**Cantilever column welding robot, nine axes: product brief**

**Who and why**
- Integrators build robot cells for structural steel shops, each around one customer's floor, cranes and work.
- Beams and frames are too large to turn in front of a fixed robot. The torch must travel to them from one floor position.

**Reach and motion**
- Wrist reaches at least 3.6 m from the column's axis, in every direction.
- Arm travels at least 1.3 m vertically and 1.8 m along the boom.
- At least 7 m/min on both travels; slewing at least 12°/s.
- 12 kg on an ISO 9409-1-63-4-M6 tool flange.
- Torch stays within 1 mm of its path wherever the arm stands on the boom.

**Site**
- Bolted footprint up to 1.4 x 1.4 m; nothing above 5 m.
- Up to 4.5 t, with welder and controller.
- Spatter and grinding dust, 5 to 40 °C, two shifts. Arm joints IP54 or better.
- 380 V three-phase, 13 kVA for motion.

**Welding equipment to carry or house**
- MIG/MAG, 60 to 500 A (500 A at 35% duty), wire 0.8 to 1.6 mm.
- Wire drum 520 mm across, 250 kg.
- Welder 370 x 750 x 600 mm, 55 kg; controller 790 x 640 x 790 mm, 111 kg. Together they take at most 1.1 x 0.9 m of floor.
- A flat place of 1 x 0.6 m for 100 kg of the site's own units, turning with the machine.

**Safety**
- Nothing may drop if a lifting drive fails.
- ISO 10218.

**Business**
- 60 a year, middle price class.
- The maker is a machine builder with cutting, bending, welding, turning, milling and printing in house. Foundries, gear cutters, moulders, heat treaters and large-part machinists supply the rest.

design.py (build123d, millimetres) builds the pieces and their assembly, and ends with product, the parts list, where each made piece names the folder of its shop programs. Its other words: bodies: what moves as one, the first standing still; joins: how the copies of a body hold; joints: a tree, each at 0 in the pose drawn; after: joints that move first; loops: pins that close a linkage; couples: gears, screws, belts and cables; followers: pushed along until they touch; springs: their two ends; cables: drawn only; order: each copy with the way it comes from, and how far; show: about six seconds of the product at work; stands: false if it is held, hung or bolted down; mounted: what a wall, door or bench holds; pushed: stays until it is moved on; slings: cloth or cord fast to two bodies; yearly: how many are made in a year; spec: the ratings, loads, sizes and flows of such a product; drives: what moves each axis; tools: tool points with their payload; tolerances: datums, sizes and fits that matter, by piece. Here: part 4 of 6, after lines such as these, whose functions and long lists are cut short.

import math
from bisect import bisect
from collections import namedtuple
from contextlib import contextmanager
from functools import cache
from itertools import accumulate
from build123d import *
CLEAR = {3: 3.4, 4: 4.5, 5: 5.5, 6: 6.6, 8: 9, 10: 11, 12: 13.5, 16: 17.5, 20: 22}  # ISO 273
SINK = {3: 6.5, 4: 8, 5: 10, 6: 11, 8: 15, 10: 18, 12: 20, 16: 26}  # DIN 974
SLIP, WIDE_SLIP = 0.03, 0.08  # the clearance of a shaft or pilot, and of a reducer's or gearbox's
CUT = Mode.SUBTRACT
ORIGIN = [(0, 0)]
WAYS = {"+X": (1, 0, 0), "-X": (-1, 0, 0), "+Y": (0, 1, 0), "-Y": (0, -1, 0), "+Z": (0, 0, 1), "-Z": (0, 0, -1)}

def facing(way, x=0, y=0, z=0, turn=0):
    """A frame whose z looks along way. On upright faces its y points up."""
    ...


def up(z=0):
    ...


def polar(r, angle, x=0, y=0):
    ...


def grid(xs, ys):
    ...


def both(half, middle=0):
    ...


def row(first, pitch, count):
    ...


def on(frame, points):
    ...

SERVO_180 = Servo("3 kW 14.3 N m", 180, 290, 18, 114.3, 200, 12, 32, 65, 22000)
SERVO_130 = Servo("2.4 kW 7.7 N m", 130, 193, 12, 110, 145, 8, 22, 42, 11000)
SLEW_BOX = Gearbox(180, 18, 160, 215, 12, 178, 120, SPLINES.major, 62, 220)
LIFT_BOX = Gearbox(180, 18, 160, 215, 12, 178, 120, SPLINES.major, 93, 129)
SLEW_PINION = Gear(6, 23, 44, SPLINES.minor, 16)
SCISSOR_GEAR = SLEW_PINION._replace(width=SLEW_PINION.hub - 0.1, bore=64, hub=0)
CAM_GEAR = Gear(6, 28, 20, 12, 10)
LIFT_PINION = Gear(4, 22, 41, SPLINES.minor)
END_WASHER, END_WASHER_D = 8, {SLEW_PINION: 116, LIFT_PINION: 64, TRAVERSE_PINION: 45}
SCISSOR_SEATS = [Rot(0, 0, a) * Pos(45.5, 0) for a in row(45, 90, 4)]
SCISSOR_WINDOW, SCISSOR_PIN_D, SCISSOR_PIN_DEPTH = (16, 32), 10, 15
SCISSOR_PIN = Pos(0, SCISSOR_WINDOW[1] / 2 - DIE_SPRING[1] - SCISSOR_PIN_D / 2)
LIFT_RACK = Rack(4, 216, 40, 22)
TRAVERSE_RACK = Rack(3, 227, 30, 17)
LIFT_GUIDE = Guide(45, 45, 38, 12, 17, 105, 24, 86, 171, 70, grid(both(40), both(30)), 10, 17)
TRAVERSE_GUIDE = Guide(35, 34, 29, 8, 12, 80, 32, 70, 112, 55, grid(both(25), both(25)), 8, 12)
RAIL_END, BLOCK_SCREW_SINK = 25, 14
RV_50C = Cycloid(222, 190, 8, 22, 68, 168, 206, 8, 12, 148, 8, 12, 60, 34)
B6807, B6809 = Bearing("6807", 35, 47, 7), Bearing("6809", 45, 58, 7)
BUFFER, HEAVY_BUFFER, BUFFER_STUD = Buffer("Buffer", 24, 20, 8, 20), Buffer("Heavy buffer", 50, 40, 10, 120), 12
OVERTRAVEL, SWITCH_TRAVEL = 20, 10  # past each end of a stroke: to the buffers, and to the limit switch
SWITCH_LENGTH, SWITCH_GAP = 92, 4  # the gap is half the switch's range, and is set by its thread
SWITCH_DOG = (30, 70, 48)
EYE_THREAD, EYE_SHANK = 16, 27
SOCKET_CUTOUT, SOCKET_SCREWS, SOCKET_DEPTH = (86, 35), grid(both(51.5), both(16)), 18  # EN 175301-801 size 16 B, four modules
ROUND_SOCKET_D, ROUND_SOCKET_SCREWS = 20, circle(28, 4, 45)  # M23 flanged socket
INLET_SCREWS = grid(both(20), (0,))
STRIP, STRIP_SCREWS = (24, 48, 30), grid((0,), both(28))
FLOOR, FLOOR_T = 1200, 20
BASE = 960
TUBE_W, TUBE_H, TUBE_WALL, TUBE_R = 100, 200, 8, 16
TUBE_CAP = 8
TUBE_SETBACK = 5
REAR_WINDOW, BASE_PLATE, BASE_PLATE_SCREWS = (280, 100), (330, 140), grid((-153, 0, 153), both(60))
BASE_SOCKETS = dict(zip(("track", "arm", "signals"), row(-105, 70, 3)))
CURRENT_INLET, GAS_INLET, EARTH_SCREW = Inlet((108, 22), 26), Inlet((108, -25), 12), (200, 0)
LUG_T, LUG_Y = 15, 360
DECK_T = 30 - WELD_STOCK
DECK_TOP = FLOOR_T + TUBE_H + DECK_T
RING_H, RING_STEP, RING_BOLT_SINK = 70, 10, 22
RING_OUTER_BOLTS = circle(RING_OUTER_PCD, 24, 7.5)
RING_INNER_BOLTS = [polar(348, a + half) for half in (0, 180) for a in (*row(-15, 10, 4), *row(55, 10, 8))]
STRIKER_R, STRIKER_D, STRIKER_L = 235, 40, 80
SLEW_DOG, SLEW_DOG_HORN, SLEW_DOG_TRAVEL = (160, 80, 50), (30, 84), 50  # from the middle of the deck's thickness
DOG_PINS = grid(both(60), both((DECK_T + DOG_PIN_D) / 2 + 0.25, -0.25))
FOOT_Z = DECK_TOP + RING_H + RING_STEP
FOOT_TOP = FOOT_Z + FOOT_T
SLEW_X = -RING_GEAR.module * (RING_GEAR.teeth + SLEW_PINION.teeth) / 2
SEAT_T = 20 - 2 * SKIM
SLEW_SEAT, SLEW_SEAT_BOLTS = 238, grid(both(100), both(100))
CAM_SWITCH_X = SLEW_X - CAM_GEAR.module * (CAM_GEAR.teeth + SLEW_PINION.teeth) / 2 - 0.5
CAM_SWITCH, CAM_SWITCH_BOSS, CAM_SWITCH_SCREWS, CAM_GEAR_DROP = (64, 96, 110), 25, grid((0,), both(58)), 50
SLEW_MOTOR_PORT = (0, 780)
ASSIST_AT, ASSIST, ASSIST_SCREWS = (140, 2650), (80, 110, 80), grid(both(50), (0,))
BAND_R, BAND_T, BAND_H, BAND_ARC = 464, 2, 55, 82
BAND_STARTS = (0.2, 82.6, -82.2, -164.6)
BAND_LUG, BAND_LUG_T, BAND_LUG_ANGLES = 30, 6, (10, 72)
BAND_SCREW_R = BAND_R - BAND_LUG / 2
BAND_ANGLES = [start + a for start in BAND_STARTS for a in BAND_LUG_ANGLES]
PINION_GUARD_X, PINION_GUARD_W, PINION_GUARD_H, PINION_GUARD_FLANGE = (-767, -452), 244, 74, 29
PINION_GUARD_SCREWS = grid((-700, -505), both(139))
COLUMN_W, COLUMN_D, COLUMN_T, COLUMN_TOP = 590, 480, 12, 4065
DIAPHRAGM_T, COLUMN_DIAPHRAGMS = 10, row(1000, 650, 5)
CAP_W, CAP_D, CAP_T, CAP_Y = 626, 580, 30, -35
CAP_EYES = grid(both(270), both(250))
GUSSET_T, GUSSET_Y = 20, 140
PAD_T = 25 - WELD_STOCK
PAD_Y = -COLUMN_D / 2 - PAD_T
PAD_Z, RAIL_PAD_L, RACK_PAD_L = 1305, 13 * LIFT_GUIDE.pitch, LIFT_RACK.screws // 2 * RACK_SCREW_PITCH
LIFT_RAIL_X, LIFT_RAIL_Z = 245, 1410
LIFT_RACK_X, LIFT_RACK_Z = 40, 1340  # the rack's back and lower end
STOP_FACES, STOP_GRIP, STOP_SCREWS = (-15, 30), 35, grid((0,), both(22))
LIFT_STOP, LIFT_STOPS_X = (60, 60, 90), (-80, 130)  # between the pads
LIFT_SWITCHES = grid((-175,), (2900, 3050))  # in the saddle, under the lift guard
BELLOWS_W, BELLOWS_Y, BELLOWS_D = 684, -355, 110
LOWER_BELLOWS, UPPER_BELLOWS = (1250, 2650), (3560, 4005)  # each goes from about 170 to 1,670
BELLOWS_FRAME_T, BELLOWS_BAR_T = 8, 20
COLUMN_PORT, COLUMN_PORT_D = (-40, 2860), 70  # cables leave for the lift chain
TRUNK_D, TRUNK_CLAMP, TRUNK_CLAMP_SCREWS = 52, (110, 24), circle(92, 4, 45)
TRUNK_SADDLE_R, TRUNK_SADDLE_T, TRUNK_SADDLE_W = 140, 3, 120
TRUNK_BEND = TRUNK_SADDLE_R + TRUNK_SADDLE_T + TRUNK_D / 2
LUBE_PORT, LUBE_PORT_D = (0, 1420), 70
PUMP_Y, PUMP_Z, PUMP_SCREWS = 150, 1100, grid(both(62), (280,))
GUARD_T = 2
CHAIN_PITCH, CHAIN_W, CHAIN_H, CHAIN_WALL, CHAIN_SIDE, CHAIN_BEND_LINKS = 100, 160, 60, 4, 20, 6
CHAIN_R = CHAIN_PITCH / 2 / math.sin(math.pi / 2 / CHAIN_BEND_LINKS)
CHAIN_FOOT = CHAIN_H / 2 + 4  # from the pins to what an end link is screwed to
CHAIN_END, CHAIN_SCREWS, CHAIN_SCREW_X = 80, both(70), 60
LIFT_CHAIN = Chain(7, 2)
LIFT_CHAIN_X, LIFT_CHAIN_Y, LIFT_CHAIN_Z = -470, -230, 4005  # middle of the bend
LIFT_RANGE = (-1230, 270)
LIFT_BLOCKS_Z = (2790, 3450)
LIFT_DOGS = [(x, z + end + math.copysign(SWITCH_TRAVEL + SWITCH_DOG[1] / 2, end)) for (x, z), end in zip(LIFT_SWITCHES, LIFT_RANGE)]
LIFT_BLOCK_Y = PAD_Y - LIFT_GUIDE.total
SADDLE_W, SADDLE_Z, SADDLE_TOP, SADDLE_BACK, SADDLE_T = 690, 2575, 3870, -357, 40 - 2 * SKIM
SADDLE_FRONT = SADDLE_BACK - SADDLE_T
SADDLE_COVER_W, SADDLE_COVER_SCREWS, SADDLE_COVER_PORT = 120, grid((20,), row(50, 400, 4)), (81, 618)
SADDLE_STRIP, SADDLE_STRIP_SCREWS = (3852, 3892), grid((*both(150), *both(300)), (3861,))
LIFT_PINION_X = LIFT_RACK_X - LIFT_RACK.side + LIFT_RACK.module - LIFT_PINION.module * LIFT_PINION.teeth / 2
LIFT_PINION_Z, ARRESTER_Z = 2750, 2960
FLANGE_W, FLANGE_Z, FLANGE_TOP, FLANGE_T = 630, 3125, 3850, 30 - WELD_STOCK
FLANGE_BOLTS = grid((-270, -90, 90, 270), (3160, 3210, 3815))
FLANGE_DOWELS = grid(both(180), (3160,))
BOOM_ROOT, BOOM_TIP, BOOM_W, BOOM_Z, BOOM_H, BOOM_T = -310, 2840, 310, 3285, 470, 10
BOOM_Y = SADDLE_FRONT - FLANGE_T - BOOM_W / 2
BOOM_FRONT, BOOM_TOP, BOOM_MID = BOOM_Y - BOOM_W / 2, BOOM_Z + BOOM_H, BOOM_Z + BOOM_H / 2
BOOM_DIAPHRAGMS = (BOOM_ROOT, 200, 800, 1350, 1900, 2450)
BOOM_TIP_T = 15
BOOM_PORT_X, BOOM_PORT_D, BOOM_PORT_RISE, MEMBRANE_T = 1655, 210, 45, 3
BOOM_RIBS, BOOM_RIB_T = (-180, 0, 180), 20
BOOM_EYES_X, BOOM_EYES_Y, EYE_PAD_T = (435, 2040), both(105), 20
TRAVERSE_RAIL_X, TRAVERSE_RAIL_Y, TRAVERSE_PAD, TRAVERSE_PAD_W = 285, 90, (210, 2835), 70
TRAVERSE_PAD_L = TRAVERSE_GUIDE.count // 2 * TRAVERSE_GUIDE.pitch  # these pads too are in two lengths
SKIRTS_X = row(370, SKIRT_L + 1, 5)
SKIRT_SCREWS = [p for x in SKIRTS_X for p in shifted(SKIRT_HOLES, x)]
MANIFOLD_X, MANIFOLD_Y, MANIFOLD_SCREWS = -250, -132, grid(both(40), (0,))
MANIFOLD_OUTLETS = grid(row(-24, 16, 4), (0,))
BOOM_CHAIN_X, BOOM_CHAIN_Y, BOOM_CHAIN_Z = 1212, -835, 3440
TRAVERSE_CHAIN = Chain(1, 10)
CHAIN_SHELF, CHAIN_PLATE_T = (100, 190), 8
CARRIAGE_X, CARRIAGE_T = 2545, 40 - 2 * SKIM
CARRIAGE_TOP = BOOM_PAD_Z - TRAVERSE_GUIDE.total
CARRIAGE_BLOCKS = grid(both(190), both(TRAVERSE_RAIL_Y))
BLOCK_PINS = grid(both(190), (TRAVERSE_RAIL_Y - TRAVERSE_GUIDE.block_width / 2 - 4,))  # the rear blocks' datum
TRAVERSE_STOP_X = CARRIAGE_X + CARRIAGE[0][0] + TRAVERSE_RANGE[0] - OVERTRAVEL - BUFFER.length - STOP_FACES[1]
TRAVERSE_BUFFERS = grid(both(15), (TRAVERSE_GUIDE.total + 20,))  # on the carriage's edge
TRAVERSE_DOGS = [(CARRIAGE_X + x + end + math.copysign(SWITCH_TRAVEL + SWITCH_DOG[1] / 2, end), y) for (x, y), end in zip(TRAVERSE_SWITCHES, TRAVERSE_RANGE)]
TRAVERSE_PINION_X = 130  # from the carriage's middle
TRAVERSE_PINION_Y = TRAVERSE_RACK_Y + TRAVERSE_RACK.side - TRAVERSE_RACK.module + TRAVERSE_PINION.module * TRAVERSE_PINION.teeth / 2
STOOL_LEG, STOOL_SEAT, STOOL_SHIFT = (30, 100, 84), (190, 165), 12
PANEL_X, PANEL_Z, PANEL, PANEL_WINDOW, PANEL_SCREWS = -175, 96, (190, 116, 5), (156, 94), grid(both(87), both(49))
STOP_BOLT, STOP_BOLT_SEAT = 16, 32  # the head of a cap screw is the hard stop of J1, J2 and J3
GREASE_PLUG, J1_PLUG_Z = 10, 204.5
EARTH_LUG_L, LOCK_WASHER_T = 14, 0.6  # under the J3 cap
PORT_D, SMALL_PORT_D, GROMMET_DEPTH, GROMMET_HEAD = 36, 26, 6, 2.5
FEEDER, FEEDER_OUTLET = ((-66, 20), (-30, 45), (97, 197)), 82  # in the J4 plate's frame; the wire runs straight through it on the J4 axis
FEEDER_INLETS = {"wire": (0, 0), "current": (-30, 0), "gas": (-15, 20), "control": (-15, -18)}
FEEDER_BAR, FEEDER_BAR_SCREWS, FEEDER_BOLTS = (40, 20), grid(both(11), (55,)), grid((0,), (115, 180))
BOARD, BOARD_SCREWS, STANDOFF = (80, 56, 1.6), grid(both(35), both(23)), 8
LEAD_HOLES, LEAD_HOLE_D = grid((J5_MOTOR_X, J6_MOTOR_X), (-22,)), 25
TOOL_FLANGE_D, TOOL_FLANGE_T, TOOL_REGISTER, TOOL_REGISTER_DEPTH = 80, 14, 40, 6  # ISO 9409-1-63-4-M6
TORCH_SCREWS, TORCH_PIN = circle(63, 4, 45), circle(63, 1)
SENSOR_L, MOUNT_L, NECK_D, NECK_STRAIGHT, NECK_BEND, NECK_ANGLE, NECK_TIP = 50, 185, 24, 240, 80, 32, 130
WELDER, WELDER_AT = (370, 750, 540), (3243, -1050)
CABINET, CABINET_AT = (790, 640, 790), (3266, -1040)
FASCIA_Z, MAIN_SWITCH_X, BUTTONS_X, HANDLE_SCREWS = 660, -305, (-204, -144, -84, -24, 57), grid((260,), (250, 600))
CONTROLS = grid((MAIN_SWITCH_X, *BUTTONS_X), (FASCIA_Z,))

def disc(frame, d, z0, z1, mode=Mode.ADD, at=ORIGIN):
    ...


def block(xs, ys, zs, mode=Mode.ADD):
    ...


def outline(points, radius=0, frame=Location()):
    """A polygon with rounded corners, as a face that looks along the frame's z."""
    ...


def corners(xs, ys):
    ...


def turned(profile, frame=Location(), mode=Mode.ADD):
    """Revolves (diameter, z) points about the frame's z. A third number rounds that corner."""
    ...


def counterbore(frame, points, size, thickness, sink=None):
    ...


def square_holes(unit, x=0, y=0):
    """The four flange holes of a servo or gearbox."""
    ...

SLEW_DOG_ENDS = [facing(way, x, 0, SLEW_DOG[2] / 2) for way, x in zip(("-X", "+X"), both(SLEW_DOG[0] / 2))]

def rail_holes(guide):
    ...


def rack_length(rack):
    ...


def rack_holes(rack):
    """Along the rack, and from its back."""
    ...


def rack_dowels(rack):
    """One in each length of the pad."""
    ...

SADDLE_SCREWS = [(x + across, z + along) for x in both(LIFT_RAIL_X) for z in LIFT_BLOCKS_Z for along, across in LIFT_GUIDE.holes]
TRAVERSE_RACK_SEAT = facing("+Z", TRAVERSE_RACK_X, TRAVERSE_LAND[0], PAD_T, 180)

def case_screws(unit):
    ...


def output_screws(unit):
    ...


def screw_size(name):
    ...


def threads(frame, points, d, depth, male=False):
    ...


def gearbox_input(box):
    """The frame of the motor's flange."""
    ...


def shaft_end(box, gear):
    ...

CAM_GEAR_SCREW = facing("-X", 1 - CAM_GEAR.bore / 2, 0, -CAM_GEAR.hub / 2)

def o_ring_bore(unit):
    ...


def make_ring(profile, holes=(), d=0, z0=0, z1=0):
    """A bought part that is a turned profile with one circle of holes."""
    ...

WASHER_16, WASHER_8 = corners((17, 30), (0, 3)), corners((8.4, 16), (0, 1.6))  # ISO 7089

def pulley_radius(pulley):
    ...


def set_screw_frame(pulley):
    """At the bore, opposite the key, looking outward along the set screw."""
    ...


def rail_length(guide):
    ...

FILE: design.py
def make_chain_link(tongue=True, fork=True):
    """From its tongues' pins at the origin to its forks. An end link lacks one of them and stands on feet; the moving one is open below."""
    length, inside = CHAIN_PITCH if fork else CHAIN_END, CHAIN_W / 2 - CHAIN_SIDE
    with BuildPart() as link:
        block((12 * tongue, length), both(CHAIN_H / 2), both(CHAIN_W / 2))
        if fork:
            disc(Pos(length, 0), CHAIN_H, *both(CHAIN_W / 2))
            disc(Pos(length, 0), 12.2, *both(CHAIN_W / 2 - 2), CUT)
            for z in CHAIN_SCREWS:
                block(both(22, length + 9), both(CHAIN_H / 2 - 4), both(3.2, z), CUT)
        if tongue:
            disc(up(), CHAIN_H + 1, *both(CHAIN_W / 2), CUT)
            for z in CHAIN_SCREWS:
                block((0, 40), both(9), both(3, z))
                disc(up(z), 18, -3, 3)
                disc(up(z), 12, -7.5, 7.5)
        if not (tongue and fork):
            block(both(20, chain_screw_x(tongue)), both(CHAIN_FOOT), both(CHAIN_W / 2))
            disc(chain_foot(tongue, "-Y"), 6, -2 * CHAIN_FOOT, 0, CUT, grid((0,), CHAIN_SCREWS))
        block((-50, 150), (CHAIN_WALL - CHAIN_H / 2 if fork else -CHAIN_H, CHAIN_H / 2 - CHAIN_WALL), both(inside), CUT)
    return link.part


def chain_screw_x(moving):
    return CHAIN_SCREW_X if moving else CHAIN_PITCH - CHAIN_SCREW_X


def chain_foot(moving, side):
    return facing(side, chain_screw_x(moving)) * up(CHAIN_FOOT)


def chain_pins(chain, travel=0):
    """The pins from the fixed to the moving end, on two runs along +x and the half circle between them."""
    def on_track(s, centre):
        turn = min(max(s / CHAIN_R, 0), math.pi)
        return centre + abs(s - turn * CHAIN_R) - CHAIN_R * math.sin(turn), CHAIN_R * math.cos(turn)

    centre = travel / 2
    for _ in range(3):
        s = centre - chain.fixed * CHAIN_PITCH
        pins = [on_track(s, centre)]
        for _ in range(sum(chain) + CHAIN_BEND_LINKS):
            for _ in range(6):
                s += CHAIN_PITCH - math.dist(on_track(s, centre), pins[-1])
            pins.append(on_track(s, centre))
        centre += (chain.moving * CHAIN_PITCH + travel - pins[-1][0]) / 2
    return [Vector(pin) for pin in pins]


def chain_headings(chain, travel=0):
    """Of each link, the two end links too."""
    pins = chain_pins(chain, travel)
    return [180, *(270 + math.degrees(math.atan2(b.X - a.X, a.Y - b.Y)) for a, b in zip(pins, pins[1:])), 360]


def chain_bends(chain, travel=0):
    headings = chain_headings(chain, travel)
    return [b - a for a, b in zip(headings, headings[1:])]


def make_conduit_inlet():
    """Its plastic body keeps the live wire off the column. The wire runs through along y."""
    width, length, height = ASSIST
    wire = facing("+Y", z=height / 2)
    with BuildPart() as inlet:
        extrude(outline(corners(both(width / 2 + 20), both(length / 2)), 6), 6)
        extrude(outline(corners(both(width / 2), both(length / 2)), 8), height)
        disc(wire, 24, *both(length / 2 + 20))
        disc(wire, 4, *both(length / 2 + 20), CUT)
        disc(up(), CLEAR[6], 0, 6, CUT, ASSIST_SCREWS)
    return inlet.part


def make_bellows(span):
    """A fabric way cover with hook-and-loop tape on its end flaps. Its 22 stiffened pleats, 40 deep, close to 90; they are left off."""
    length, skin, flap = span[1] - span[0], 1, 20
    with BuildPart() as cover:
        block(both(BELLOWS_W / 2), (0, BELLOWS_D), (0, length))
        block(both(BELLOWS_W / 2 - skin), (skin, BELLOWS_D), (skin, length - skin), CUT)
        block(both(BELLOWS_W / 2 - flap), (flap, BELLOWS_D), (0, length), CUT)
    return cover.part


def make_socket():
    length, width = SOCKET_CUTOUT
    with BuildPart() as socket:
        extrude(outline(corners(both(56.5), both(21.5)), 4), 4)
        extrude(outline(corners(both(length / 2 - 1), both(width / 2 - 0.5)), 3, up(-SOCKET_DEPTH)), 42)
        disc(up(), CLEAR[4], 0, 4, CUT, SOCKET_SCREWS)
    return socket.part


def make_signal_socket():
    """With its angled plug on, which looks along +y."""
    with BuildPart() as socket:
        extrude(outline(corners(both(13), both(13)), 3), 3)
        disc(up(), ROUND_SOCKET_D, -SOCKET_DEPTH, 60)
        disc(facing("+Y", z=50), 14, 0, 32)
        disc(up(), CLEAR[3], 0, 3, CUT, ROUND_SOCKET_SCREWS)
    return socket.part


def make_earth_lug():
    with BuildPart() as lug:
        disc(up(), 10, 0, 1)
        block((-EARTH_LUG_L, 0), both(2.5), (0, 1))
        disc(facing("-X", z=3), 5, 8, EARTH_LUG_L)
        disc(up(), 5.3, 0, 1, CUT)
    return lug.part


def make_motor_plug():
    """An angled push-pull plug whose skirt covers the hole round it. Its lead leaves along +x."""
    with BuildPart() as plug:
        turned([(0, 0), (12, 0), (12, -2.5), (16, -2.5), (16, 9), (LEAD_HOLE_D + 2, 9), (LEAD_HOLE_D + 2, 10.5), (16, 12), (16, 26), (0, 26)])
        disc(facing("+X", z=19), 11, 0, 20)
    return plug.part


def make_inlet(inlet):
    with BuildPart() as coupling:
        extrude(outline(corners(both(25), both(15)), 4), 4)
        disc(up(), inlet.d, -SOCKET_DEPTH, 28)
        disc(up(), CLEAR[4], 0, 4, CUT, INLET_SCREWS)
        if inlet == GAS_INLET:
            disc(up(), 5, -SOCKET_DEPTH, 28, CUT)
    return coupling.part


def make_plug_strip():
    width, length, height = STRIP
    with BuildPart() as strip:
        extrude(outline(corners(both(width / 2), both(length / 2 + 8)), 5), 4)
        block(both(width / 2), both(length / 2), (0, height))
        disc(up(), CLEAR[3], 0, 4, CUT, STRIP_SCREWS)
    return strip.part


def make_plug_hood():
    with BuildPart() as hood:
        extrude(outline(corners(both(46.5), both(21.5)), 5, up(24)), 48)
        fillet(hood.edges().group_by(Axis.Z)[-1], 4)
        disc(facing("+Y", z=50), 26, 0, 32, at=grid(both(15), (0,)))
    return hood.part


def make_pump_tank():
    with BuildPart() as tank:
        extrude(outline(corners(both(75), (0, 295)), 6), 4)
        extrude(outline(corners(both(78), (0, 165)), 10, up(4)), 100)
        disc(up(), CLEAR[6], 0, 4, CUT, PUMP_SCREWS)
        disc(facing("+Y", -50, 165, 70), 22, 0, 45)
        disc(Pos(-50, 225), 44, 58, 84)
    return tank.part


def make_pump_head():
    with BuildPart() as head:
        extrude(outline(corners((-20, 50), (165, 290)), 12, up(4)), 92)
        disc(Pos(56, 185), 24, 4, 112)
    return head.part


def make_oil_manifold():
    with BuildPart() as manifold:
        block(both(50), both(12), (0, 30))
        disc(up(30), 12, 0, 25, at=MANIFOLD_OUTLETS)
        disc(up(), CLEAR[6], 0, 30, CUT, MANIFOLD_SCREWS)
    return manifold.part


def make_wire_feeder():
    """In the J4 plate's frame. Its rolls and wire guides sit in an insulating body."""
    xs, ys, (front, back) = FEEDER
    with BuildPart() as feeder:
        extrude(outline(corners(xs, ys), 8, up(front)), back - front)
        disc(up(), 28, FEEDER_OUTLET, front)
        disc(up(back), 20, 0, 12, at=FEEDER_INLETS.values())
        disc(facing("+Y", xs[0] + 23, 0, (front + back) / 2), 42, 0, 140)
        disc(facing("+Y", y=ys[1]), 8, -12, 0, CUT, FEEDER_BOLTS)
    return feeder.part


def make_collision_sensor():
    with BuildPart() as sensor:
        turned([(18, 1 - TOOL_REGISTER_DEPTH), (TOOL_REGISTER - SLIP, 1 - TOOL_REGISTER_DEPTH), (TOOL_REGISTER - SLIP, 0), (84, 0), (90, 4), (90, SENSOR_L), (0, SENSOR_L), (0, 30), (18, 30)])
        disc(up(), CLEAR[6], 0, 12, CUT, TORCH_SCREWS)
        disc(up(), SINK[6], 12, SENSOR_L, CUT, TORCH_SCREWS)
        disc(up(), 6.05, 0, 8, CUT, TORCH_PIN)
    return sensor.part


def make_torch_holder():
    return make_ring([(0, SENSOR_L), (92, SENSOR_L), (92, 64), (84, 84), (66, 102), (52, 112), (48, 150), (54, 152), (54, MOUNT_L - 3), (48, MOUNT_L), (NECK_D, MOUNT_L),
                      (NECK_D, MOUNT_L - 40), (0, MOUNT_L - 40)])


NECK_END = Pos(0, -NECK_BEND, NECK_STRAIGHT) * Rot(NECK_ANGLE, 0, 0) * Pos(0, NECK_BEND)


def make_torch_neck():
    with BuildPart() as neck:
        disc(up(), NECK_D, -40, NECK_STRAIGHT)
        revolve(neck.faces().sort_by(Axis.Z)[-1], Axis((0, -NECK_BEND, NECK_STRAIGHT), (1, 0, 0)), NECK_ANGLE)
        turned([(0, 0), (NECK_D, 0), (NECK_D, NECK_TIP - 80), (28, NECK_TIP - 78), (28, NECK_TIP - 25), (20, NECK_TIP), (16, NECK_TIP), (16, NECK_TIP - 20), (7, NECK_TIP - 20),
                (5, NECK_TIP), (0, NECK_TIP)], NECK_END)
    return neck.part


def make_welder_case():
    width, depth, height = WELDER
    with BuildPart() as case:
        extrude(outline([(45, 0), (depth, 0), (depth, height), (110, height), (45, 320)], frame=facing("+X")), width / 2, both=True)
        chamfer(case.edges().filter_by(Axis.Y).group_by(Axis.Z)[-1], 30)
        for x in both(width / 2):
            with BuildSketch(Plane(facing("+X", x))) as louvres:
                with Locations(*grid(row(200, 110, 5), row(70, 28, 6))):
                    SlotOverall(80, 10)
            extrude(louvres.sketch, 4, both=True, mode=CUT)
            disc(facing("+X", x), 12, -3, 3, at=grid((420,), (25, height - 60)))
    return case.part


def make_welder_front():
    width, _, height = WELDER
    front, panel = facing("-Y"), Pos(0, 0, 320) * Rot(90 - math.degrees(math.atan2(65, height - 320)), 0, 0)
    with BuildPart() as bezel:
        extrude(outline([(0, 0), (45, 0), (45, 320), (110, height), (65, height), (0, 320)], frame=facing("+X")), width / 2, both=True)
        extrude(outline(corners(both(155), (25, 205)), 10, panel), -8, mode=CUT)
        block(both(width / 2), (0, 5), (302, 310), CUT)
        with BuildSketch(Plane(front)):
            with Locations(*[(x + 22 * (j % 2), 35 + 26 * j) for j in range(6) for x in row(-154, 44, 8 - j % 2)]):
                Rectangle(22, 22, rotation=45)
        extrude(amount=-8, mode=CUT)
        disc(front, 42, 0, 22, at=[(-85, 215), (110, 200)])
        handle = [(-165, height), (-125, height + 60), (125, height + 60), (165, height), (125, height), (105, height + 32), (-105, height + 32), (-125, height)]
        extrude(outline(handle, frame=facing("-Y", y=110)), 42)
    return bezel.part


def make_welder_mat():
    with BuildPart() as mat:
        extrude(outline(corners(both(115), (210, 640)), 15, up(WELDER[2])), 6)
    return mat.part


KNOB = [(0, 0), (44, 0), (44, 6), (36, 8), (34, 22), (0, 22)]
BUTTON = [(0, -15), (20, -15), (20, 0), (26, 0), (26, 6), (20, 8), (20, 14), (0, 14)]


def make_cabinet():
    width, depth, height = CABINET
    with BuildPart() as cabinet:
        extrude(outline(corners(both(width / 2), (0, depth)), 8, up(12)), height - 12)
        block(both(width / 2 - 15), (15, depth - 15), (0, 12))
        block(both(width / 2), (0, 4), (220, 225), CUT)
        block((268, 272), (0, 4), (225, height), CUT)
        with BuildSketch(Plane(facing("+X", width / 2))) as louvres:
            with Locations(*grid((depth - 200,), row(70, 24, 10))):
                SlotOverall(160, 10)
        extrude(louvres.sketch, -4, mode=CUT)
        extrude(outline(corners((185, 215), (360, 550)), 10, facing("-Y")), 6)
        disc(facing("-Y"), 14, -5, 0, CUT, [(328, 608)])
        disc(facing("-Y"), 20, -20, 0, CUT, CONTROLS)
        disc(facing("-Y"), 4, -10, 0, CUT, HANDLE_SCREWS)
        with Locations(*[facing("+X", x, y, height + 16) for x, y in grid(both(350), (50, depth - 50))]):
            Torus(18, 5)
    return cabinet.part


def make_cabinet_fascia():
    with BuildPart() as fascia:
        block((-385, 59), both(66, FASCIA_Z), (0, 3))
        disc(Pos(59, FASCIA_Z), 132, 0, 3)
        disc(up(), 20.2, 0, 3, CUT, CONTROLS)
    return fascia.part


def make_main_switch():
    with BuildPart() as switch:
        extrude(outline(corners(both(42), both(45)), 6), 8)
        disc(up(), 20, -15, 0)
    return switch.part


def make_main_switch_handle():
    with BuildPart() as handle:
        disc(up(), 66, 0, 12)
        block((-30, 45), both(9), (0, 32))
    return handle.part


def make_door_handle():
    with BuildPart() as handle:
        extrude(outline([(222, 226), (266, 226), (266, 780), (254, 780), (254, 440), (222, 405)]), 10)
        extrude(outline(corners((232, 254), (260, 390)), 6), 10, mode=CUT)
        counterbore(up(10), HANDLE_SCREWS, 4, 10)
    return handle.part


# ================================================================ parts list, in the order of assembly
# Screws, set screws and switches go in with medium threadlocker; those that reach a gear room, and the grease plugs, with thread sealant.
# The flanges of the J1, J2 and J3 motors, their reducers' output faces and the wrist's two reducers are bedded on liquid gasket.
# So are the J4 reducer, the J4 motor plate and the chamber cover, which close the elbow's junction chamber; the screws through its walls take sealant.
# Splined pinions go on with retaining compound, which takes up the play of the flanks.

PIECES, PLACES, BODIES, JOINS, STEPS = {}, {}, {"base": []}, [], [[]]
S355, S235, SHEET, GEAR_STEEL, RACK_STEEL = "structural steel S355", "mild steel S235", "steel DC01", "case-hardening steel 16MnCr5", "steel C45"
IRON, CAST_ALUMINIUM, ALUMINIUM = "cast iron", "aluminium A356", "aluminium 6061-T6"
GREY, RED, YELLOW, BLACK = "#ccd5e8 paint", "#d42a06 paint", "#e2e32a paint", "#16161c paint"
MOTOR_BLACK, CHAIN_BLACK, RUBBER, STEEL, ZINC = "#26262f paint", "#111116 plastic", "black rubber", "steel", "zinc steel"


def copies(name):
    return [f"{name}-{k + 1}" for k in range(len(PLACES[name]))]


def placed(name, shape):
    return [place * shape for place in PLACES[name]]


def heading(way):
    """A named way, or the z of a frame."""
    return [round(v, 4) + 0 for v in (WAYS[way] if isinstance(way, str) else Plane(way).z_dir)]


def listed(name, link, entry, places):
    places = places if isinstance(places, list) else [places]
    PIECES[name] = entry
    PLACES.setdefault(name, []).extend(places)
    new = copies(name)[-len(places):]
    BODIES.setdefault(link, []).extend(new)
    return new


def put(new, way=None, travel=150, **how):
    """Fits copies, from the way given or each along its own z."""
    batches = {}
    for copy in new:
        name, _, number = copy.rpartition("-")
        batches.setdefault(tuple(heading(PLACES[name][int(number) - 1] if way is None else way)), []).append(copy)
    STEPS[-1].extend({"put": batch, **(how or {"from": list(come), "travel": travel})} for come, batch in batches.items())
    return new


@contextmanager
def group(name, way, travel):
    """A sub-assembly that is built aside and then fitted."""
    STEPS.append([])
    yield
    steps = STEPS.pop()
    STEPS[-1] += [{"group": name, "steps": steps}, {"put": ["@" + name], "from": heading(way), "travel": travel}]


def made(name, link, material, finish, places):
    return listed(name, link, {"folder": name.lower().replace(" ", "_"), "material": material, "finish": finish}, places)


def bought(name, link, label, grams, places, finish=STEEL, material="steel", tapped=None):
    return listed(name, link, {"bought": label, "material": material, "finish": finish, "grams": grams, **({"threads": tapped} if tapped else {})}, places)


def screws(name, link, size, places, finish=None):
    return put(listed(name, link, {"bought": size, **({"finish": finish} if finish else {})}, places), travel=screw_size(size)[1] + 45)


def screws_from_aside(name, link, size, places, hub):
    """Screws under an overhang: each comes in sideways toward the hub, and then goes home."""
    batches = {}
    for copy, place in zip(listed(name, link, {"bought": size, "finish": ZINC}, places), places):
        batches.setdefault(max(WAYS.values(), key=lambda way: Vector(way[:2]).dot(place.position - hub.position)), []).append(copy)
    lift = [(screw_size(size)[1] + 25) * v for v in heading(places[0])]
    STEPS[-1].extend({"put": batch, "path": [lift, [700 * v for v in way]]} for way, batch in batches.items())


def join(kind, these, *those):
    JOINS.extend([a, b, kind] for a in these for others in those for b in others)


def join_pairs(kind, these, those):
    JOINS.extend([a, b, kind] for a, b in zip(these, those))


def behind(frame):
    return frame * Rot(180, 0, 0)


DRIVERS, PLUGS = {}, {}


def servo(axis, link, size, frame):
    name, label = f"Servo {size.label.split(' kW')[0]} kW", f"AC servo motor {size.label} with 24 V brake and absolute encoder, {size.frame} flange"
    DRIVERS[axis] = bought(f"{name} stator", link, label, round(size.grams * 0.75), frame, GREY if size == SERVO_180 else MOTOR_BLACK) + bought(
        f"{name} rotor", f"{axis} rotor", label, round(size.grams * 0.25), frame, tapped=threads(up(size.reach), ORIGIN, 5, 14))
    PLUGS[axis] = link, size, frame
    return put(DRIVERS[axis], behind(frame), 200)


def flange_screws(name, link, unit, frame, length):
    screws(name, link, f"ISO4762 M{unit.screw}x{length}", on(behind(frame) * up(unit.flange), square_holes(unit)))


def pinion_on(name, link, box, gear, frame):
    put(made(f"{name} pinion", link, GEAR_STEEL, STEEL, frame * up(box.shoulder)))
    end = frame * up(box.shoulder + gear.width + gear.hub)
    if gear == SLEW_PINION:
        scissors_on(link, end * up(-gear.hub))
    put(made(f"{name} end washer", link, RACK_STEEL, "blackened steel", end))
    screws("Pinion screw", link, "ISO10642 M10x30", end * up(END_WASHER))


def scissors_on(link, face):
    screws("Scissor pin", link, "ISO2338 10x30", [face * seat * SCISSOR_PIN * up(-SCISSOR_PIN_DEPTH) for seat in SCISSOR_SEATS])
    put(made("Scissor gear", link, GEAR_STEEL, STEEL, face * up(SLEW_PINION.hub - SCISSOR_GEAR.width)))
    places = [face * seat * facing("-Y", 0, SCISSOR_WINDOW[1] / 2, SLEW_PINION.hub / 2) for seat in SCISSOR_SEATS]
    put(bought("Scissor spring", link, "die spring ISO 10243 extra heavy, 16 x 25 free length, 118 N/mm", 15, places, YELLOW, "spring steel"), face, 40)


def gearbox(name, link, label, grams, box, size, gear, frame, turn):
    axis, inlet, spun = name.lower(), gearbox_input(box), frame * Rot(0, 0, turn)
    put(bought(f"{name} gearbox", link, label, round(grams * 0.7), frame, "#8a8f99 paint", tapped=threads(behind(inlet), square_holes(size), size.screw, 20))
        + bought(f"{name} gearbox sun", f"{axis} rotor", label, round(grams * 0.016), frame * inlet)
        + bought(f"{name} gearbox shaft", f"{axis} pinion", label, round(grams * 0.25), spun, tapped=threads(up(shaft_end(box, gear)), ORIGIN, 10, 26)), frame)
    return spun


def gearbox_motor(name, link, box, size, frame, length):
    servo(name.lower(), link, size, frame * gearbox_input(box))
    flange_screws(f"{name} motor screw", link, size, frame * gearbox_input(box), length)


def rolled(gear, along):
    """How far a pinion has turned when it has rolled so far from its rack's end."""
    return math.degrees((along - math.pi * gear.module / 2) / (gear.module * gear.teeth / 2))


def guideway(name, fixed, moving, guide, rails, along, screw, entry):
    label = f"linear guideway size {guide.size}, preloaded, with wipers"
    put(bought(f"{name} rail", fixed, label, round(rail_length(guide) * guide.width * guide.height * 0.0062, -2), rails))
    screws(f"{name} rail screw", fixed, screw, [p for rail in rails for p in on(rail * up(guide.height - guide.sink), grid(rail_holes(guide), (0,)))])
    for s in along:
        run = Plane(rails[0]).x_dir * (entry - s)
        put(bought(f"{name} block", moving, label, round(guide.block_length * guide.block_width * guide.total * 0.0035, -2), [rail * Pos(s, 0) for rail in rails],
                   tapped=threads(up(guide.total), guide.holes, guide.block_screw, guide.thread)), path=[list(run), [200 * v for v in heading(rails[0])]])


def end_to_end(link, wall, names, places):
    """Bars that are welded to a wall, and butt-welded to each other; their chamfers are left off"""
    bars = [put(made(name, link, S355, GREY, place))[0] for name, place in zip(names, places)]
    join("weld", bars, wall)
    join_pairs("weld", bars, bars[1:])
    return bars


def rack_on(name, link, rack, frame, pads, **way_in):
    label = f"gear rack module {rack.module}, {rack.side} x {rack.side}, hardened and ground, quality 6, cut to {rack.teeth} teeth"
    put(bought(f"{name} rack", link, label, round(rack_length(rack) * rack.side * (rack.side - rack.module) * 0.0076, -2), frame), **way_in)
    screws(f"{name} rack screw", link, f"ISO4762 M8x{rack.side + 15}", on(frame * up(rack.side), rack_holes(rack)))
    join_pairs("press", screws("Rack dowel", link, "ISO2338 8x40", on(frame * up(-15), rack_dowels(rack))), pads)


def diamond_pin(name, link, size, face, at, way=None):
    """Clocks a piece about the dowel or register that lies in line with the face's origin, and gives along that line.
    Its shank slides in with retaining compound, and is turned square to that line before the compound sets."""
    label = f"hardened diamond locating pin {size.d} x {size.length}, shank f7"
    return put(bought(name, link, label, round(size.d ** 2 * size.length * 0.005, 1), face * Pos(*at) * Rot(0, 0, math.degrees(math.atan2(at[1], at[0])))), way)


def buffers(link, size, places):
    label = f"solid polyurethane buffer {size.d} x {size.length} with M{size.stud} stud"
    put(bought(size.name, link, label, size.grams, places, RUBBER, "TPU", threads(up(), ORIGIN, size.stud, BUFFER_STUD, male=True)), travel=BUFFER_STUD + 2)


def stop_screws(link, places):
    screws("Stop screw", link, "ISO4762 M10x50", [p for place in places for p in on(place * up(STOP_GRIP), STOP_SCREWS)])


def switch_dogs(link, places):
    put(made("Switch dog", link, S235, "blackened steel", places))
    stop_screws(link, places)


def hard_stops(link, seats):
    put(listed("Stop washer", link, {"bought": f"ISO7089 M{STOP_BOLT}"}, seats), travel=20)
    screws("Stop bolt", link, f"ISO4762 M{STOP_BOLT}x25", [seat * up(WASHER_16[-1][1]) for seat in seats])


def grease_plugs(link, mouths):
    screws("Grease plug", link, f"ISO4026 M{GREASE_PLUG}x10", [mouth * up(-1.5) for mouth in mouths])


def switches(link, places, way):
    put(bought("Limit switch", link, "inductive proximity switch M18 x 1, range 8, 24 V, normally closed", 70, places, "nickel", "brass",
               threads(up(), ORIGIN, 18, SWITCH_LENGTH - 8, male=True)), way)


def eye_bolts(link, places):
    put(bought("Eye bolt", link, f"eye bolt DIN 580 M{EYE_THREAD}", 280, places, GREY, tapped=threads(up(), ORIGIN, EYE_THREAD, EYE_SHANK, male=True)))


def socket(link, frame):
    new = put(bought("Socket", link, "keyed modular heavy-duty connector size 16 B, 500 V, four modules", 260, frame, "#8a8f99 paint", "aluminium A380"))
    screws("Socket screw", link, "ISO4762 M4x8", on(frame * up(4), SOCKET_SCREWS))
    return new


def grommets(name, link, d, places, host, kind="push-in cable grommet"):  # each also snaps a lip behind the wall
    join("press", put(bought(name, link, f"{kind} for a {d} hole", round(d / 10), places, RUBBER, "rubber NBR"), travel=30), host)


def bearing(size, outside, inside, frame, way):
    thin = {"bought": "sealed ball bearing {}, {} x {} x {}".format(*size), "material": "steel", "finish": STEEL, "grams": round(0.4 * size.bore)}
    entry = thin if size in (B6807, B6809) else {"bought": f"BEARING {size.name}"}
    return put(listed(f"Bearing {size.name} outer", outside, entry, frame) + listed(f"Bearing {size.name} inner", inside, entry, frame), way, 90)


def pulley(name, link, size, frame, length):
    seat = set_screw_frame(size)
    wall = 6 if size.hub else pulley_radius(size) - size.bore / 2
    put(bought(name, link, f"timing pulley HTD {size.pitch}M, {size.teeth} teeth, keyed bore {size.bore}", size.teeth * size.belt // 8, frame, "aluminium", ALUMINIUM, threads(seat * up(wall), ORIGIN, 4, wall)), travel=50)
    screws(f"Set screw {length}", link, f"ISO4026 M4x{length}", frame * seat * up(length))


def pulley_key(link, seat):
    put(bought("Pulley key", link, "parallel key DIN 6885 A 3 x 3 x 10", 0.7, seat), travel=10)


def belt(axis, link, driven, driver, centres, frame):
    length = driven.pitch * round(2 * centres / driven.pitch + (driven.teeth + driver.teeth) / 2)
    # Endless, and laid over its pulleys with the motor slid in; its teeth are left off
    put(bought(f"{axis} belt", link, f"timing belt HTD {length}-{driven.pitch}M-{driven.belt}", round(length * driven.pitch * driven.belt / 1200), frame, RUBBER, "rubber CR"), in_place="wound")


def board(name, link, face):
    put(bought("Board spacer", link, "brass spacer M3 x 8, male and female", 2, on(face, BOARD_SCREWS), "brass", "brass",
               threads(up(), ORIGIN, 3, 5, male=True) + threads(up(STANDOFF), ORIGIN, 3, 6)), travel=20)
    put(made(name, link, "FR4", "green plastic", face * up(STANDOFF)))
    screws("Board screw", link, "ISO7380 M3x6", on(face * up(STANDOFF + BOARD[2]), BOARD_SCREWS))


def cycloid(axis, label, grams, unit, case_link, output_link, frame):
    hollow = unit == RV_50C
    put(bought(f"{axis} reducer case", case_link, label, round(grams * 0.35), frame, "blackened steel",
               tapped=threads(up(unit.flange), case_screws(unit), unit.screw, unit.flange) if hollow else None)
        + bought(f"{axis} reducer output", output_link, label, round(grams * 0.6), frame,
                 tapped=None if hollow else threads(up(unit.length), output_screws(unit), unit.out_screw, 20)), frame)
    put(listed(f"{axis} O-ring", case_link, {"bought": f"ORING {o_ring_bore(unit):g}x2"}, frame * up(-unit.spigot / 2)), behind(frame), 40)


def wave_20(axis, ratio, case_link, output_link, frame, way, screw_holes):
    label = f"hollow strain wave reducer size 20, {ratio}:1, sealed, with crossed-roller bearing"
    put(bought(f"{axis} reducer case", case_link, label, 430, frame)
        + bought(f"{axis} reducer output", output_link, label, 230, frame, tapped=threads(up(10), screw_holes, 4, 10))
        + bought(f"{axis} wave generator", f"{axis} input", label, 120, frame), way)


# ---------------------------------------------------------------- base

TUBE_Z = FLOOR_T + TUBE_H / 2
floor_plate = put(made("Floor plate", "base", S355, GREY, up()))
side_tubes = put(made("Base side tube", "base", S355, GREY, [Rot(0, 0, a) * facing("-Y", (BASE - TUBE_W) / 2, 0, TUBE_Z) for a in (0, 180)]), "+Z", 300)
CROSS_TUBE = facing("-Y", (BASE - TUBE_W) / 2 - TUBE_SETBACK, 0, TUBE_Z)
cross_tubes = put(made("Base cross tube", "base", S355, GREY, Rot(0, 0, -90) * CROSS_TUBE) + made("Base rear tube", "base", S355, GREY, Rot(0, 0, 90) * CROSS_TUBE), "+Z", 300)
tube_caps = put(made("Tube cap", "base", S355, GREY, [facing(way, x, y, TUBE_Z) for x in both((TUBE_W - BASE) / 2) for way, y in zip(("-Y", "+Y"), both(BASE / 2 - TUBE_CAP))]))
lugs = put(made("Base lug", "base", S355, GREY, [Rot(0, 0, a) * facing("-Y", BASE / 2, y + LUG_T / 2, FLOOR_T) for a in (0, 180) for y in both(LUG_Y)]), "+Z", 300)
deck = put(made("Base deck", "base", S355, GREY, up(FLOOR_T + TUBE_H)))
join("weld", side_tubes + cross_tubes, floor_plate, deck)
join("weld", cross_tubes, side_tubes)
join("weld", lugs, floor_plate)
for fittings in (tube_caps, lugs):
    join_pairs("weld", fittings, sorted(side_tubes * 2))

BASE_PANEL = facing("+Y", 0, BASE / 2 - TUBE_SETBACK, TUBE_Z)
put(made("Base socket plate", "base", S235, GREY, BASE_PANEL))
screws("Socket plate screw", "base", "ISO7380 M6x12", on(BASE_PANEL * up(PANEL[2]), BASE_PLATE_SCREWS))
for x in BASE_SOCKETS.values():
    socket("base", BASE_PANEL * facing("+Z", x, 0, PANEL[2], 90))
for name, label, grams, inlet in (("Current inlet", "insulated flanged welding plug 95 mm2, 500 A", 150, CURRENT_INLET), ("Gas inlet", "flanged gas coupling DN 5", 70, GAS_INLET)):
    seat = BASE_PANEL * Pos(*inlet.at, PANEL[2])
    put(bought(name, "base", label, grams, seat, "brass", "brass"))
    screws("Socket screw", "base", "ISO4762 M4x8", on(seat * up(4), INLET_SCREWS))
put(listed("Earth washer", "base", {"bought": "ISO7089 M8"}, BASE_PANEL * Pos(*EARTH_SCREW)))
screws("Earth screw", "base", "ISO4762 M8x10", BASE_PANEL * Pos(*EARTH_SCREW, WASHER_8[-1][1]))  # on a bare spot, for the shop's earth lead

SLEW_DOG_AT = facing("-Y", 0, SLEW_DOG[2] / 2 - STRIKER_R, DECK_TOP - DECK_T / 2)
with group("slew dog", "+Z", 150):
    slew_dog = put(made("Slew dog", "slew dog", S355, "blackened steel", SLEW_DOG_AT))
    buffers("slew dog", HEAVY_BUFFER, [SLEW_DOG_AT * end for end in SLEW_DOG_ENDS])
    join("press", screws("Dog pin", "slew dog", "ISO2338 16x80", on(SLEW_DOG_AT * up(-15), DOG_PINS[1::2])), slew_dog)
join("press", put(listed("Dog pin", "slew dog", PIECES["Dog pin"], on(SLEW_DOG_AT * up(-15), DOG_PINS[::2])), path=[[0, STRIKER_R, 0], [0, 0, 200]]), slew_dog)

SLEW_RING = "four-point ball slewing bearing 655 x 912 x 80, outer gear module 6, lip seals"
put(bought("Slew ring outer", "base", SLEW_RING, 78000, up(DECK_TOP), "blackened steel")
    + bought("Slew ring inner", "column", SLEW_RING, 60000, up(DECK_TOP), tapped=threads(up(RING_H + RING_STEP), RING_INNER_BOLTS, 16, 34)))
screws("Ring outer bolt", "base", "ISO4762 M16x70", on(up(DECK_TOP + RING_H - RING_BOLT_SINK), RING_OUTER_BOLTS))

# ---------------------------------------------------------------- column: MAG fillet welds, stress relieved; then foot and pads are milled

COLUMN_RIGHT, COLUMN_LEFT, COLUMN_BACK = facing("+X", COLUMN_W / 2), facing("-X", -COLUMN_W / 2), facing("+Y", y=COLUMN_D / 2)
COLUMN_FRONT, WALL_SET = facing("-Y", y=-COLUMN_D / 2), Pos(0, FOOT_TOP, -COLUMN_T)
LIFT_STOPS = [facing(way, x, -(COLUMN_D + LIFT_STOP[1]) / 2, bar + end + math.copysign(OVERTRAVEL + HEAVY_BUFFER.length, end))
              for way, bar, end in zip(("+Z", "-Z"), (LOWER_BELLOWS[1], UPPER_BELLOWS[0]), LIFT_RANGE) for x in LIFT_STOPS_X]
with group("column weldment", "+Z", 300):
    foot = put(made("Column foot", "column", S355, GREY, up(FOOT_Z)))
    front = put(made("Column front", "column", S355, GREY, COLUMN_FRONT * WALL_SET))
    right = put(made("Column right", "column", S355, GREY, COLUMN_RIGHT * WALL_SET))
    left = put(made("Column left", "column", S355, GREY, COLUMN_LEFT * WALL_SET))
    join("weld", put(made("Column diaphragm", "column", S355, GREY, [up(z) for z in COLUMN_DIAPHRAGMS]), "+Y", 600), front, left, right)
    saddle_at = facing("-Y", COLUMN_T - COLUMN_W / 2, COLUMN_PORT[0] + TRUNK_SADDLE_W / 2, COLUMN_PORT[1] - TRUNK_BEND)
    join("weld", put(made("Trunk saddle", "column", S235, GREY, saddle_at), "+Y", 600), left)
    back = put(made("Column back", "column", S355, GREY, COLUMN_BACK * WALL_SET))
    cap = put(made("Column cap", "column", S355, GREY, Pos(0, CAP_Y, COLUMN_TOP)))
    join("weld", front + back, left, right)
    join("weld", front + back + left + right, foot, cap)
    for rib, pad, length in (("Master rib", "Master rail pad", RAIL_PAD_L), ("Second rib", "Second rail pad", RAIL_PAD_L), ("Middle rib", "Lift rack pad", RACK_PAD_L)):
        end_to_end("column", front, [rib, pad, pad], on(COLUMN_FRONT, grid((0,), (FOOT_TOP, PAD_Z, PAD_Z + length))))
    for name, wall, turn in (("Tall gusset", right, 0), ("Low gusset", left, 180)):
        places = [Rot(0, 0, turn) * facing("-Y", COLUMN_W / 2, y + GUSSET_T / 2, FOOT_TOP) for y in both(GUSSET_Y)]
        join("weld", put(made(name, "column", S355, GREY, places), "-X" if turn else "+X", 500), wall, foot)
    places = [Pos(0, BELLOWS_Y, z) for z in (LOWER_BELLOWS[0] - BELLOWS_FRAME_T, UPPER_BELLOWS[1])]
    frames = put(made("Bellows frame", "column", S355, GREY, places), "-Y", 200)
    for side in ("Master", "Second"):
        join_pairs("weld", frames, [f"{side} rib-1", f"{side} rail pad-2"])
    join("weld", put(made("Lift stop", "column", S235, GREY, LIFT_STOPS), "-Y"), front)
    striker = bought("Slew striker", "column", f"hardened dowel pin ISO 8734 {STRIKER_D} x {STRIKER_L}", 780, facing("-Z", 0, STRIKER_R, FOOT_TOP))
    join("press", put(striker), foot)
screws_from_aside("Ring inner bolt", "column", "ISO4762 M16x50", on(up(FOOT_TOP - 17), RING_INNER_BOLTS), up())
eye_bolts("column", on(Pos(0, CAP_Y, COLUMN_TOP + CAP_T), CAP_EYES))

for k, start in enumerate(BAND_STARTS):
    with group(f"gear band {k + 1}", Rot(0, 0, start + BAND_ARC / 2) * facing("+X"), 500):
        band = put(made("Gear band", "column", SHEET, RED, Rot(0, 0, start) * up(FOOT_Z - BAND_H)))
        join("weld", put(made("Band lug", "column", S235, RED, [Rot(0, 0, start + a) * Pos(BAND_SCREW_R, 0, FOOT_Z - BAND_LUG_T) for a in BAND_LUG_ANGLES])), band)
screws("Band screw", "column", "ISO4762 M5x40", on(up(FOOT_TOP), [polar(BAND_SCREW_R, a) for a in BAND_ANGLES]), ZINC)
grommets("Grommet", "column", PORT_D, COLUMN_LEFT * Pos(*SLEW_MOTOR_PORT), left)
TRUNK_PORT = COLUMN_LEFT * Pos(-COLUMN_PORT[0], COLUMN_PORT[1])
put(bought("Trunk clamp", "column", "split cable entry flange whose rubber insert clamps each cable, strain relief to EN 62444", 120, TRUNK_PORT, CHAIN_BLACK, "PA6-GF30"))
screws("Fitting screw", "column", "ISO4762 M6x16", on(TRUNK_PORT * up(6), TRUNK_CLAMP_SCREWS))
grommets("Pump grommet", "column", LUBE_PORT_D, COLUMN_RIGHT * Pos(*LUBE_PORT), right)

SLEW_DRIVE = facing("-Z", SLEW_X, 0, FOOT_TOP + SEAT_T)
with group("slew drive", "+Z", 250):
    spun = gearbox("Slew", "column", "planetary gearbox 180, 100:1, 1,100 N m, 3 arcmin, splined shaft", 33000, SLEW_BOX, SERVO_130, SLEW_PINION, SLEW_DRIVE, 180 / SLEW_PINION.teeth)
    put(made("Slew seat", "column", S355, "blackened steel", Pos(SLEW_X, 0, FOOT_TOP)), "-Z")
    flange_screws("Slew gearbox screw", "column", SLEW_BOX, SLEW_DRIVE, 35)
    pinion_on("Slew", "slew pinion", SLEW_BOX, SLEW_PINION, spun)
screws("Slew seat bolt", "column", "ISO4762 M16x50", on(Pos(SLEW_X, 0, FOOT_TOP + SEAT_T), SLEW_SEAT_BOLTS))
gearbox_motor("Slew", "column", SLEW_BOX, SERVO_130, SLEW_DRIVE, 30)
CAM_SEAT, CAM_LABEL = facing("-Z", CAM_SWITCH_X, 0, FOOT_TOP), "geared cam limit switch 7.5:1, two positive-opening contacts, with module 6 pinion"
CAM_SHAFT = CAM_SEAT * Rot(0, 0, 180 / CAM_GEAR.teeth)
put(bought("Cam switch", "column", CAM_LABEL, 600, CAM_SEAT, "#8a8f99 plastic", "PA6-GF30") + bought("Cam switch shaft", "cam switch", CAM_LABEL, 120, CAM_SHAFT), "+Z")
screws("Fitting screw", "column", "ISO4762 M6x16", on(behind(CAM_SEAT) * up(6), CAM_SWITCH_SCREWS))
put(bought("Cam switch gear", "cam switch", CAM_LABEL, 500, CAM_SHAFT * up(CAM_GEAR_DROP), CHAIN_BLACK, "PA6", threads(CAM_GEAR_SCREW * up(7), ORIGIN, 4, 6)), travel=90)
screws("Set screw 6", "cam switch", "ISO4026 M4x6", CAM_SHAFT * up(CAM_GEAR_DROP) * CAM_GEAR_SCREW * up(6))

with group("pinion guard", "-X", 400):
    trough = put(made("Pinion guard", "column", SHEET, RED, facing("+X", PINION_GUARD_X[0], 0, FOOT_Z)))
    join("weld", put(made("Pinion guard end", "column", SHEET, RED, facing("-X", PINION_GUARD_X[0], 0, FOOT_Z))), trough)
screws("Guard screw", "column", "ISO7380 M6x12", on(facing("-Z", z=FOOT_Z - GUARD_T), PINION_GUARD_SCREWS))

# ---------------------------------------------------------------- lift

PAD_FACE = facing("-Y", y=PAD_Y)
guideway("Lift", "column", "boom", LIFT_GUIDE, [PAD_FACE * Pos(x, LIFT_RAIL_Z) * Rot(0, 0, 90) for x in both(LIFT_RAIL_X)],
         [z - LIFT_RAIL_Z for z in LIFT_BLOCKS_Z[::-1]], "ISO4762 M12x35", -300)
rack_on("Lift", "column", LIFT_RACK, PAD_FACE * Pos(LIFT_RACK_X, LIFT_RACK_Z) * Rot(0, 0, 90), copies("Lift rack pad"), path=[[0, 0, -60], [0, -200, 0]])
buffers("column", HEAVY_BUFFER, LIFT_STOPS)
switch_dogs("column", on(PAD_FACE, LIFT_DOGS))
for name, span in (("Lower bellows", LOWER_BELLOWS), ("Upper bellows", UPPER_BELLOWS)):
    put(bought(name, "column", f"spatter-proof fabric bellows, {name.split()[0].lower()}, 684 x 110, 90 to 1,750 long", 1500, Pos(0, BELLOWS_Y, span[0]), "#b4bad0 paint", "fabric"), "-Y", 200)

SADDLE_FACE = facing("-Y", y=SADDLE_FRONT)
with group("saddle weldment", "-Y", 200):
    saddle = put(made("Saddle", "boom", S355, GREY, SADDLE_FACE * Pos(0, SADDLE_Z, -SADDLE_T)))
    join("weld", put(made("Bellows bar", "boom", S355, GREY, [Pos(0, SADDLE_BACK, z) for z in (LOWER_BELLOWS[1], UPPER_BELLOWS[0] - BELLOWS_BAR_T)]), "+Y"), saddle)
    places = [facing("-Y", x, LIFT_BLOCK_Y, z, math.copysign(90, x)) for x, z in grid(both(LIFT_RAIL_X), LIFT_BLOCKS_Z)]
    join("weld", put(made("Saddle spacer", "boom", S355, GREY, places), "+Y"), saddle)
screws("Saddle screw", "boom", "ISO4762 M10x65", on(SADDLE_FACE * up(-BLOCK_SCREW_SINK), SADDLE_SCREWS), ZINC)
switches("boom", on(facing("+Y", y=PAD_Y - SWITCH_DOG[2] - SWITCH_GAP), [(-x, z) for x, z in LIFT_SWITCHES]), "-Y")
for way, x in (("-X", -SADDLE_W / 2 - GUARD_T), ("+X", SADDLE_W / 2)):
    put(made("Saddle cover", "boom", SHEET, GREY, facing("+X", x, SADDLE_FRONT, SADDLE_Z)), way)
    screws("Saddle cover screw", "boom", "ISO7380 M6x12", [facing(way, 0, SADDLE_FRONT + y, SADDLE_Z + z) * up(SADDLE_W / 2 + GUARD_T) for y, z in SADDLE_COVER_SCREWS], ZINC)
put(made("Saddle strip", "boom", SHEET, GREY, SADDLE_FACE * Pos(0, SADDLE_STRIP[0])))
screws("Saddle cover screw", "boom", "ISO7380 M6x12", on(SADDLE_FACE * up(GUARD_T), SADDLE_STRIP_SCREWS), ZINC)
for holder in ("Bellows frame", "Bellows bar"):  # the hook-and-loop tape is glued on, and the bellows pull off it
    join_pairs("glue", ["Lower bellows-1", "Upper bellows-1"], copies(holder))

LIFT_DRIVE, ARRESTER = (facing("+Y", LIFT_PINION_X, SADDLE_FRONT, z, 180) for z in (LIFT_PINION_Z, ARRESTER_Z))
with group("fall arrester", "-Y", 250):
    label, spun = "centrifugal fall arrester for rack lifts, 1,500 N m, splined shaft", ARRESTER * Rot(0, 0, rolled(LIFT_PINION, ARRESTER_Z - LIFT_RACK_Z))
    put(bought("Arrester case", "boom", label, 17000, ARRESTER, BLACK)
        + bought("Arrester shaft", "arrester pinion", label, 7000, spun, tapped=threads(up(shaft_end(LIFT_BOX, LIFT_PINION)), ORIGIN, 10, 26)), ARRESTER)
    pinion_on("Lift", "arrester pinion", LIFT_BOX, LIFT_PINION, spun)
flange_screws("Lift gearbox screw", "boom", LIFT_BOX, ARRESTER, 40)
with group("lift drive", "-Y", 350):
    spun = gearbox("Lift", "boom", "right-angle planetary gearbox 180, 60:1, 1,100 N m, taper roller bearings for 30 kN radial, splined shaft", 42000, LIFT_BOX, SERVO_180, LIFT_PINION, LIFT_DRIVE,
                   rolled(LIFT_PINION, LIFT_PINION_Z - LIFT_RACK_Z))
    pinion_on("Lift", "lift pinion", LIFT_BOX, LIFT_PINION, spun)
flange_screws("Lift gearbox screw", "boom", LIFT_BOX, LIFT_DRIVE, 40)
gearbox_motor("Lift", "boom", LIFT_BOX, SERVO_180, LIFT_DRIVE, 35)

# ---------------------------------------------------------------- boom: welded on trestles, stress relieved; then flange and pads are milled

BOOM_UNDER = facing("-Z", 0, BOOM_Y, BOOM_Z)
REAR_PAD, FRONT_PAD = on(BOOM_UNDER, grid((0,), both(TRAVERSE_RAIL_Y)))
with group("boom", "-Y", 500):
    bottom = put(made("Boom bottom", "boom", S355, GREY, Pos(0, BOOM_Y, BOOM_Z)))
    back = put(made("Boom back", "boom", S355, GREY, facing("-Y", 0, BOOM_FRONT + BOOM_W, BOOM_MID)), "+Y")
    with group("boom top", "+Z", 100):
        top = put(made("Boom top", "boom", S355, GREY, Pos(0, BOOM_Y, BOOM_TOP - BOOM_T)))
        join("weld", put(made("Eye pad", "boom", S355, GREY, [Pos(x, BOOM_Y, BOOM_TOP - BOOM_T - EYE_PAD_T) for x in BOOM_EYES_X]), "-Z"), top)
    webs = put(made("Boom diaphragm", "boom", S355, GREY, [facing("+X", x, BOOM_Y, BOOM_MID) for x in BOOM_DIAPHRAGMS]), "-Y", 400)
    front = put(made("Boom front", "boom", S355, GREY, facing("-Y", 0, BOOM_FRONT + BOOM_T, BOOM_MID)))
    tip = put(made("Boom tip", "boom", S355, GREY, facing("+X", BOOM_TIP - BOOM_TIP_T, BOOM_Y, BOOM_MID)))
    flange = put(made("Boom flange", "boom", S355, GREY, SADDLE_FACE * Pos(0, FLANGE_Z)), "+Y")
    ribs = put(made("Boom rib", "boom", S355, GREY, [facing("+X", x - BOOM_RIB_T / 2, BOOM_FRONT + BOOM_W, BOOM_TOP) for x in BOOM_RIBS]), "+Z")
    end_to_end("boom", bottom, ["Traverse rail pad"] * 2, on(FRONT_PAD, grid((0, -TRAVERSE_PAD_L), (0,))))
    rack_pads = end_to_end("boom", bottom, ["Traverse rack pad", "Traverse root pad"], [REAR_PAD] * 2)
    shelf_at = Pos(BOOM_CHAIN_X + TRAVERSE_CHAIN.fixed * CHAIN_PITCH + CHAIN_SCREW_X, BOOM_FRONT, BOOM_CHAIN_Z + CHAIN_R - CHAIN_FOOT - CHAIN_PLATE_T)
    join("weld", put(made("Chain shelf", "boom", S355, GREY, shelf_at), "-Y"), front)
    horn_at = facing("-Y", BOOM_ROOT, LIFT_CHAIN_Y - CHAIN_R - CHAIN_FOOT, LIFT_CHAIN_Z - LIFT_CHAIN.moving * CHAIN_PITCH - CHAIN_SCREW_X)
    join("weld", put(made("Chain horn", "boom", S355, GREY, horn_at), "-X"), webs[:1])
    join("weld", front + back + webs + tip + flange, top, bottom)
    join("weld", webs + tip + flange, back)
    join("weld", ribs, top, flange)
screws("Boom bolt", "boom", "ISO4762 M20x60", on(SADDLE_FACE * up(FLANGE_T), FLANGE_BOLTS), ZINC)
join("press", screws("Boom dowel", "boom", "ISO2338 16x50", on(SADDLE_FACE * up(-28), FLANGE_DOWELS)), saddle)
join("glue", put(made("Port membrane", "boom", "rubber NBR", RUBBER, facing("-Y", BOOM_PORT_X, BOOM_FRONT, BOOM_MID))), front)
eye_bolts("boom", on(Pos(0, BOOM_Y, BOOM_TOP), grid(BOOM_EYES_X, BOOM_EYES_Y)))

guideway("Traverse", "boom", "carriage", TRAVERSE_GUIDE, on(BOOM_UNDER * up(PAD_T), grid((TRAVERSE_RAIL_X,), both(TRAVERSE_RAIL_Y))),
         [CARRIAGE_X + x - TRAVERSE_RAIL_X for x, _ in CARRIAGE_BLOCKS[::2]], "ISO4762 M8x30", 2650)
rack_on("Traverse", "boom", TRAVERSE_RACK, REAR_PAD * TRAVERSE_RACK_SEAT, rack_pads)
TRAVERSE_STOP = REAR_PAD * Pos(TRAVERSE_STOP_X, 0, PAD_T)
put(made("Traverse stop", "boom", S235, GREY, TRAVERSE_STOP))
stop_screws("boom", [TRAVERSE_STOP])
buffers("boom", BUFFER, on(TRAVERSE_STOP * facing("+X", STOP_FACES[1]), TRAVERSE_BUFFERS))
switch_dogs("boom", [facing("-Z", x, BOOM_Y + y, BOOM_Z, 90) for x, y in TRAVERSE_DOGS])
MANIFOLD = BOOM_UNDER * Pos(MANIFOLD_X, -MANIFOLD_Y)
put(bought("Oil manifold", "boom", "metering oil manifold, four outlets", 300, MANIFOLD, "aluminium", ALUMINIUM))
screws("Manifold screw", "boom", "ISO4762 M6x40", on(MANIFOLD * up(30), MANIFOLD_SCREWS))
put(made("Rail skirt", "boom", SHEET, GREY, [facing("+X", x, BOOM_FRONT, BOOM_Z) for x in SKIRTS_X]), "-Y")
screws("Skirt screw", "boom", "ISO7380 M6x12", on(facing("-Y", 0, BOOM_FRONT - GUARD_T, BOOM_Z), SKIRT_SCREWS), ZINC)

# ---------------------------------------------------------------- carriage

CARRIAGE_DECK = Pos(CARRIAGE_X, BOOM_Y, CARRIAGE_TOP)
STOOL = CARRIAGE_DECK * Pos(TRAVERSE_PINION_X, TRAVERSE_PINION_Y)
TRAVERSE_DRIVE = STOOL * facing("-Z", z=STOOL_LEG[2] + SEAT_T, turn=180)
with group("carriage", "-Z", 150):
    carriage = put(made("Carriage", "carriage", S355, GREY, CARRIAGE_DECK * up(-CARRIAGE_T)))
    join("press", screws("Block pin", "carriage", "ISO2338 8x40", on(CARRIAGE_DECK * up(-30), BLOCK_PINS)), carriage)
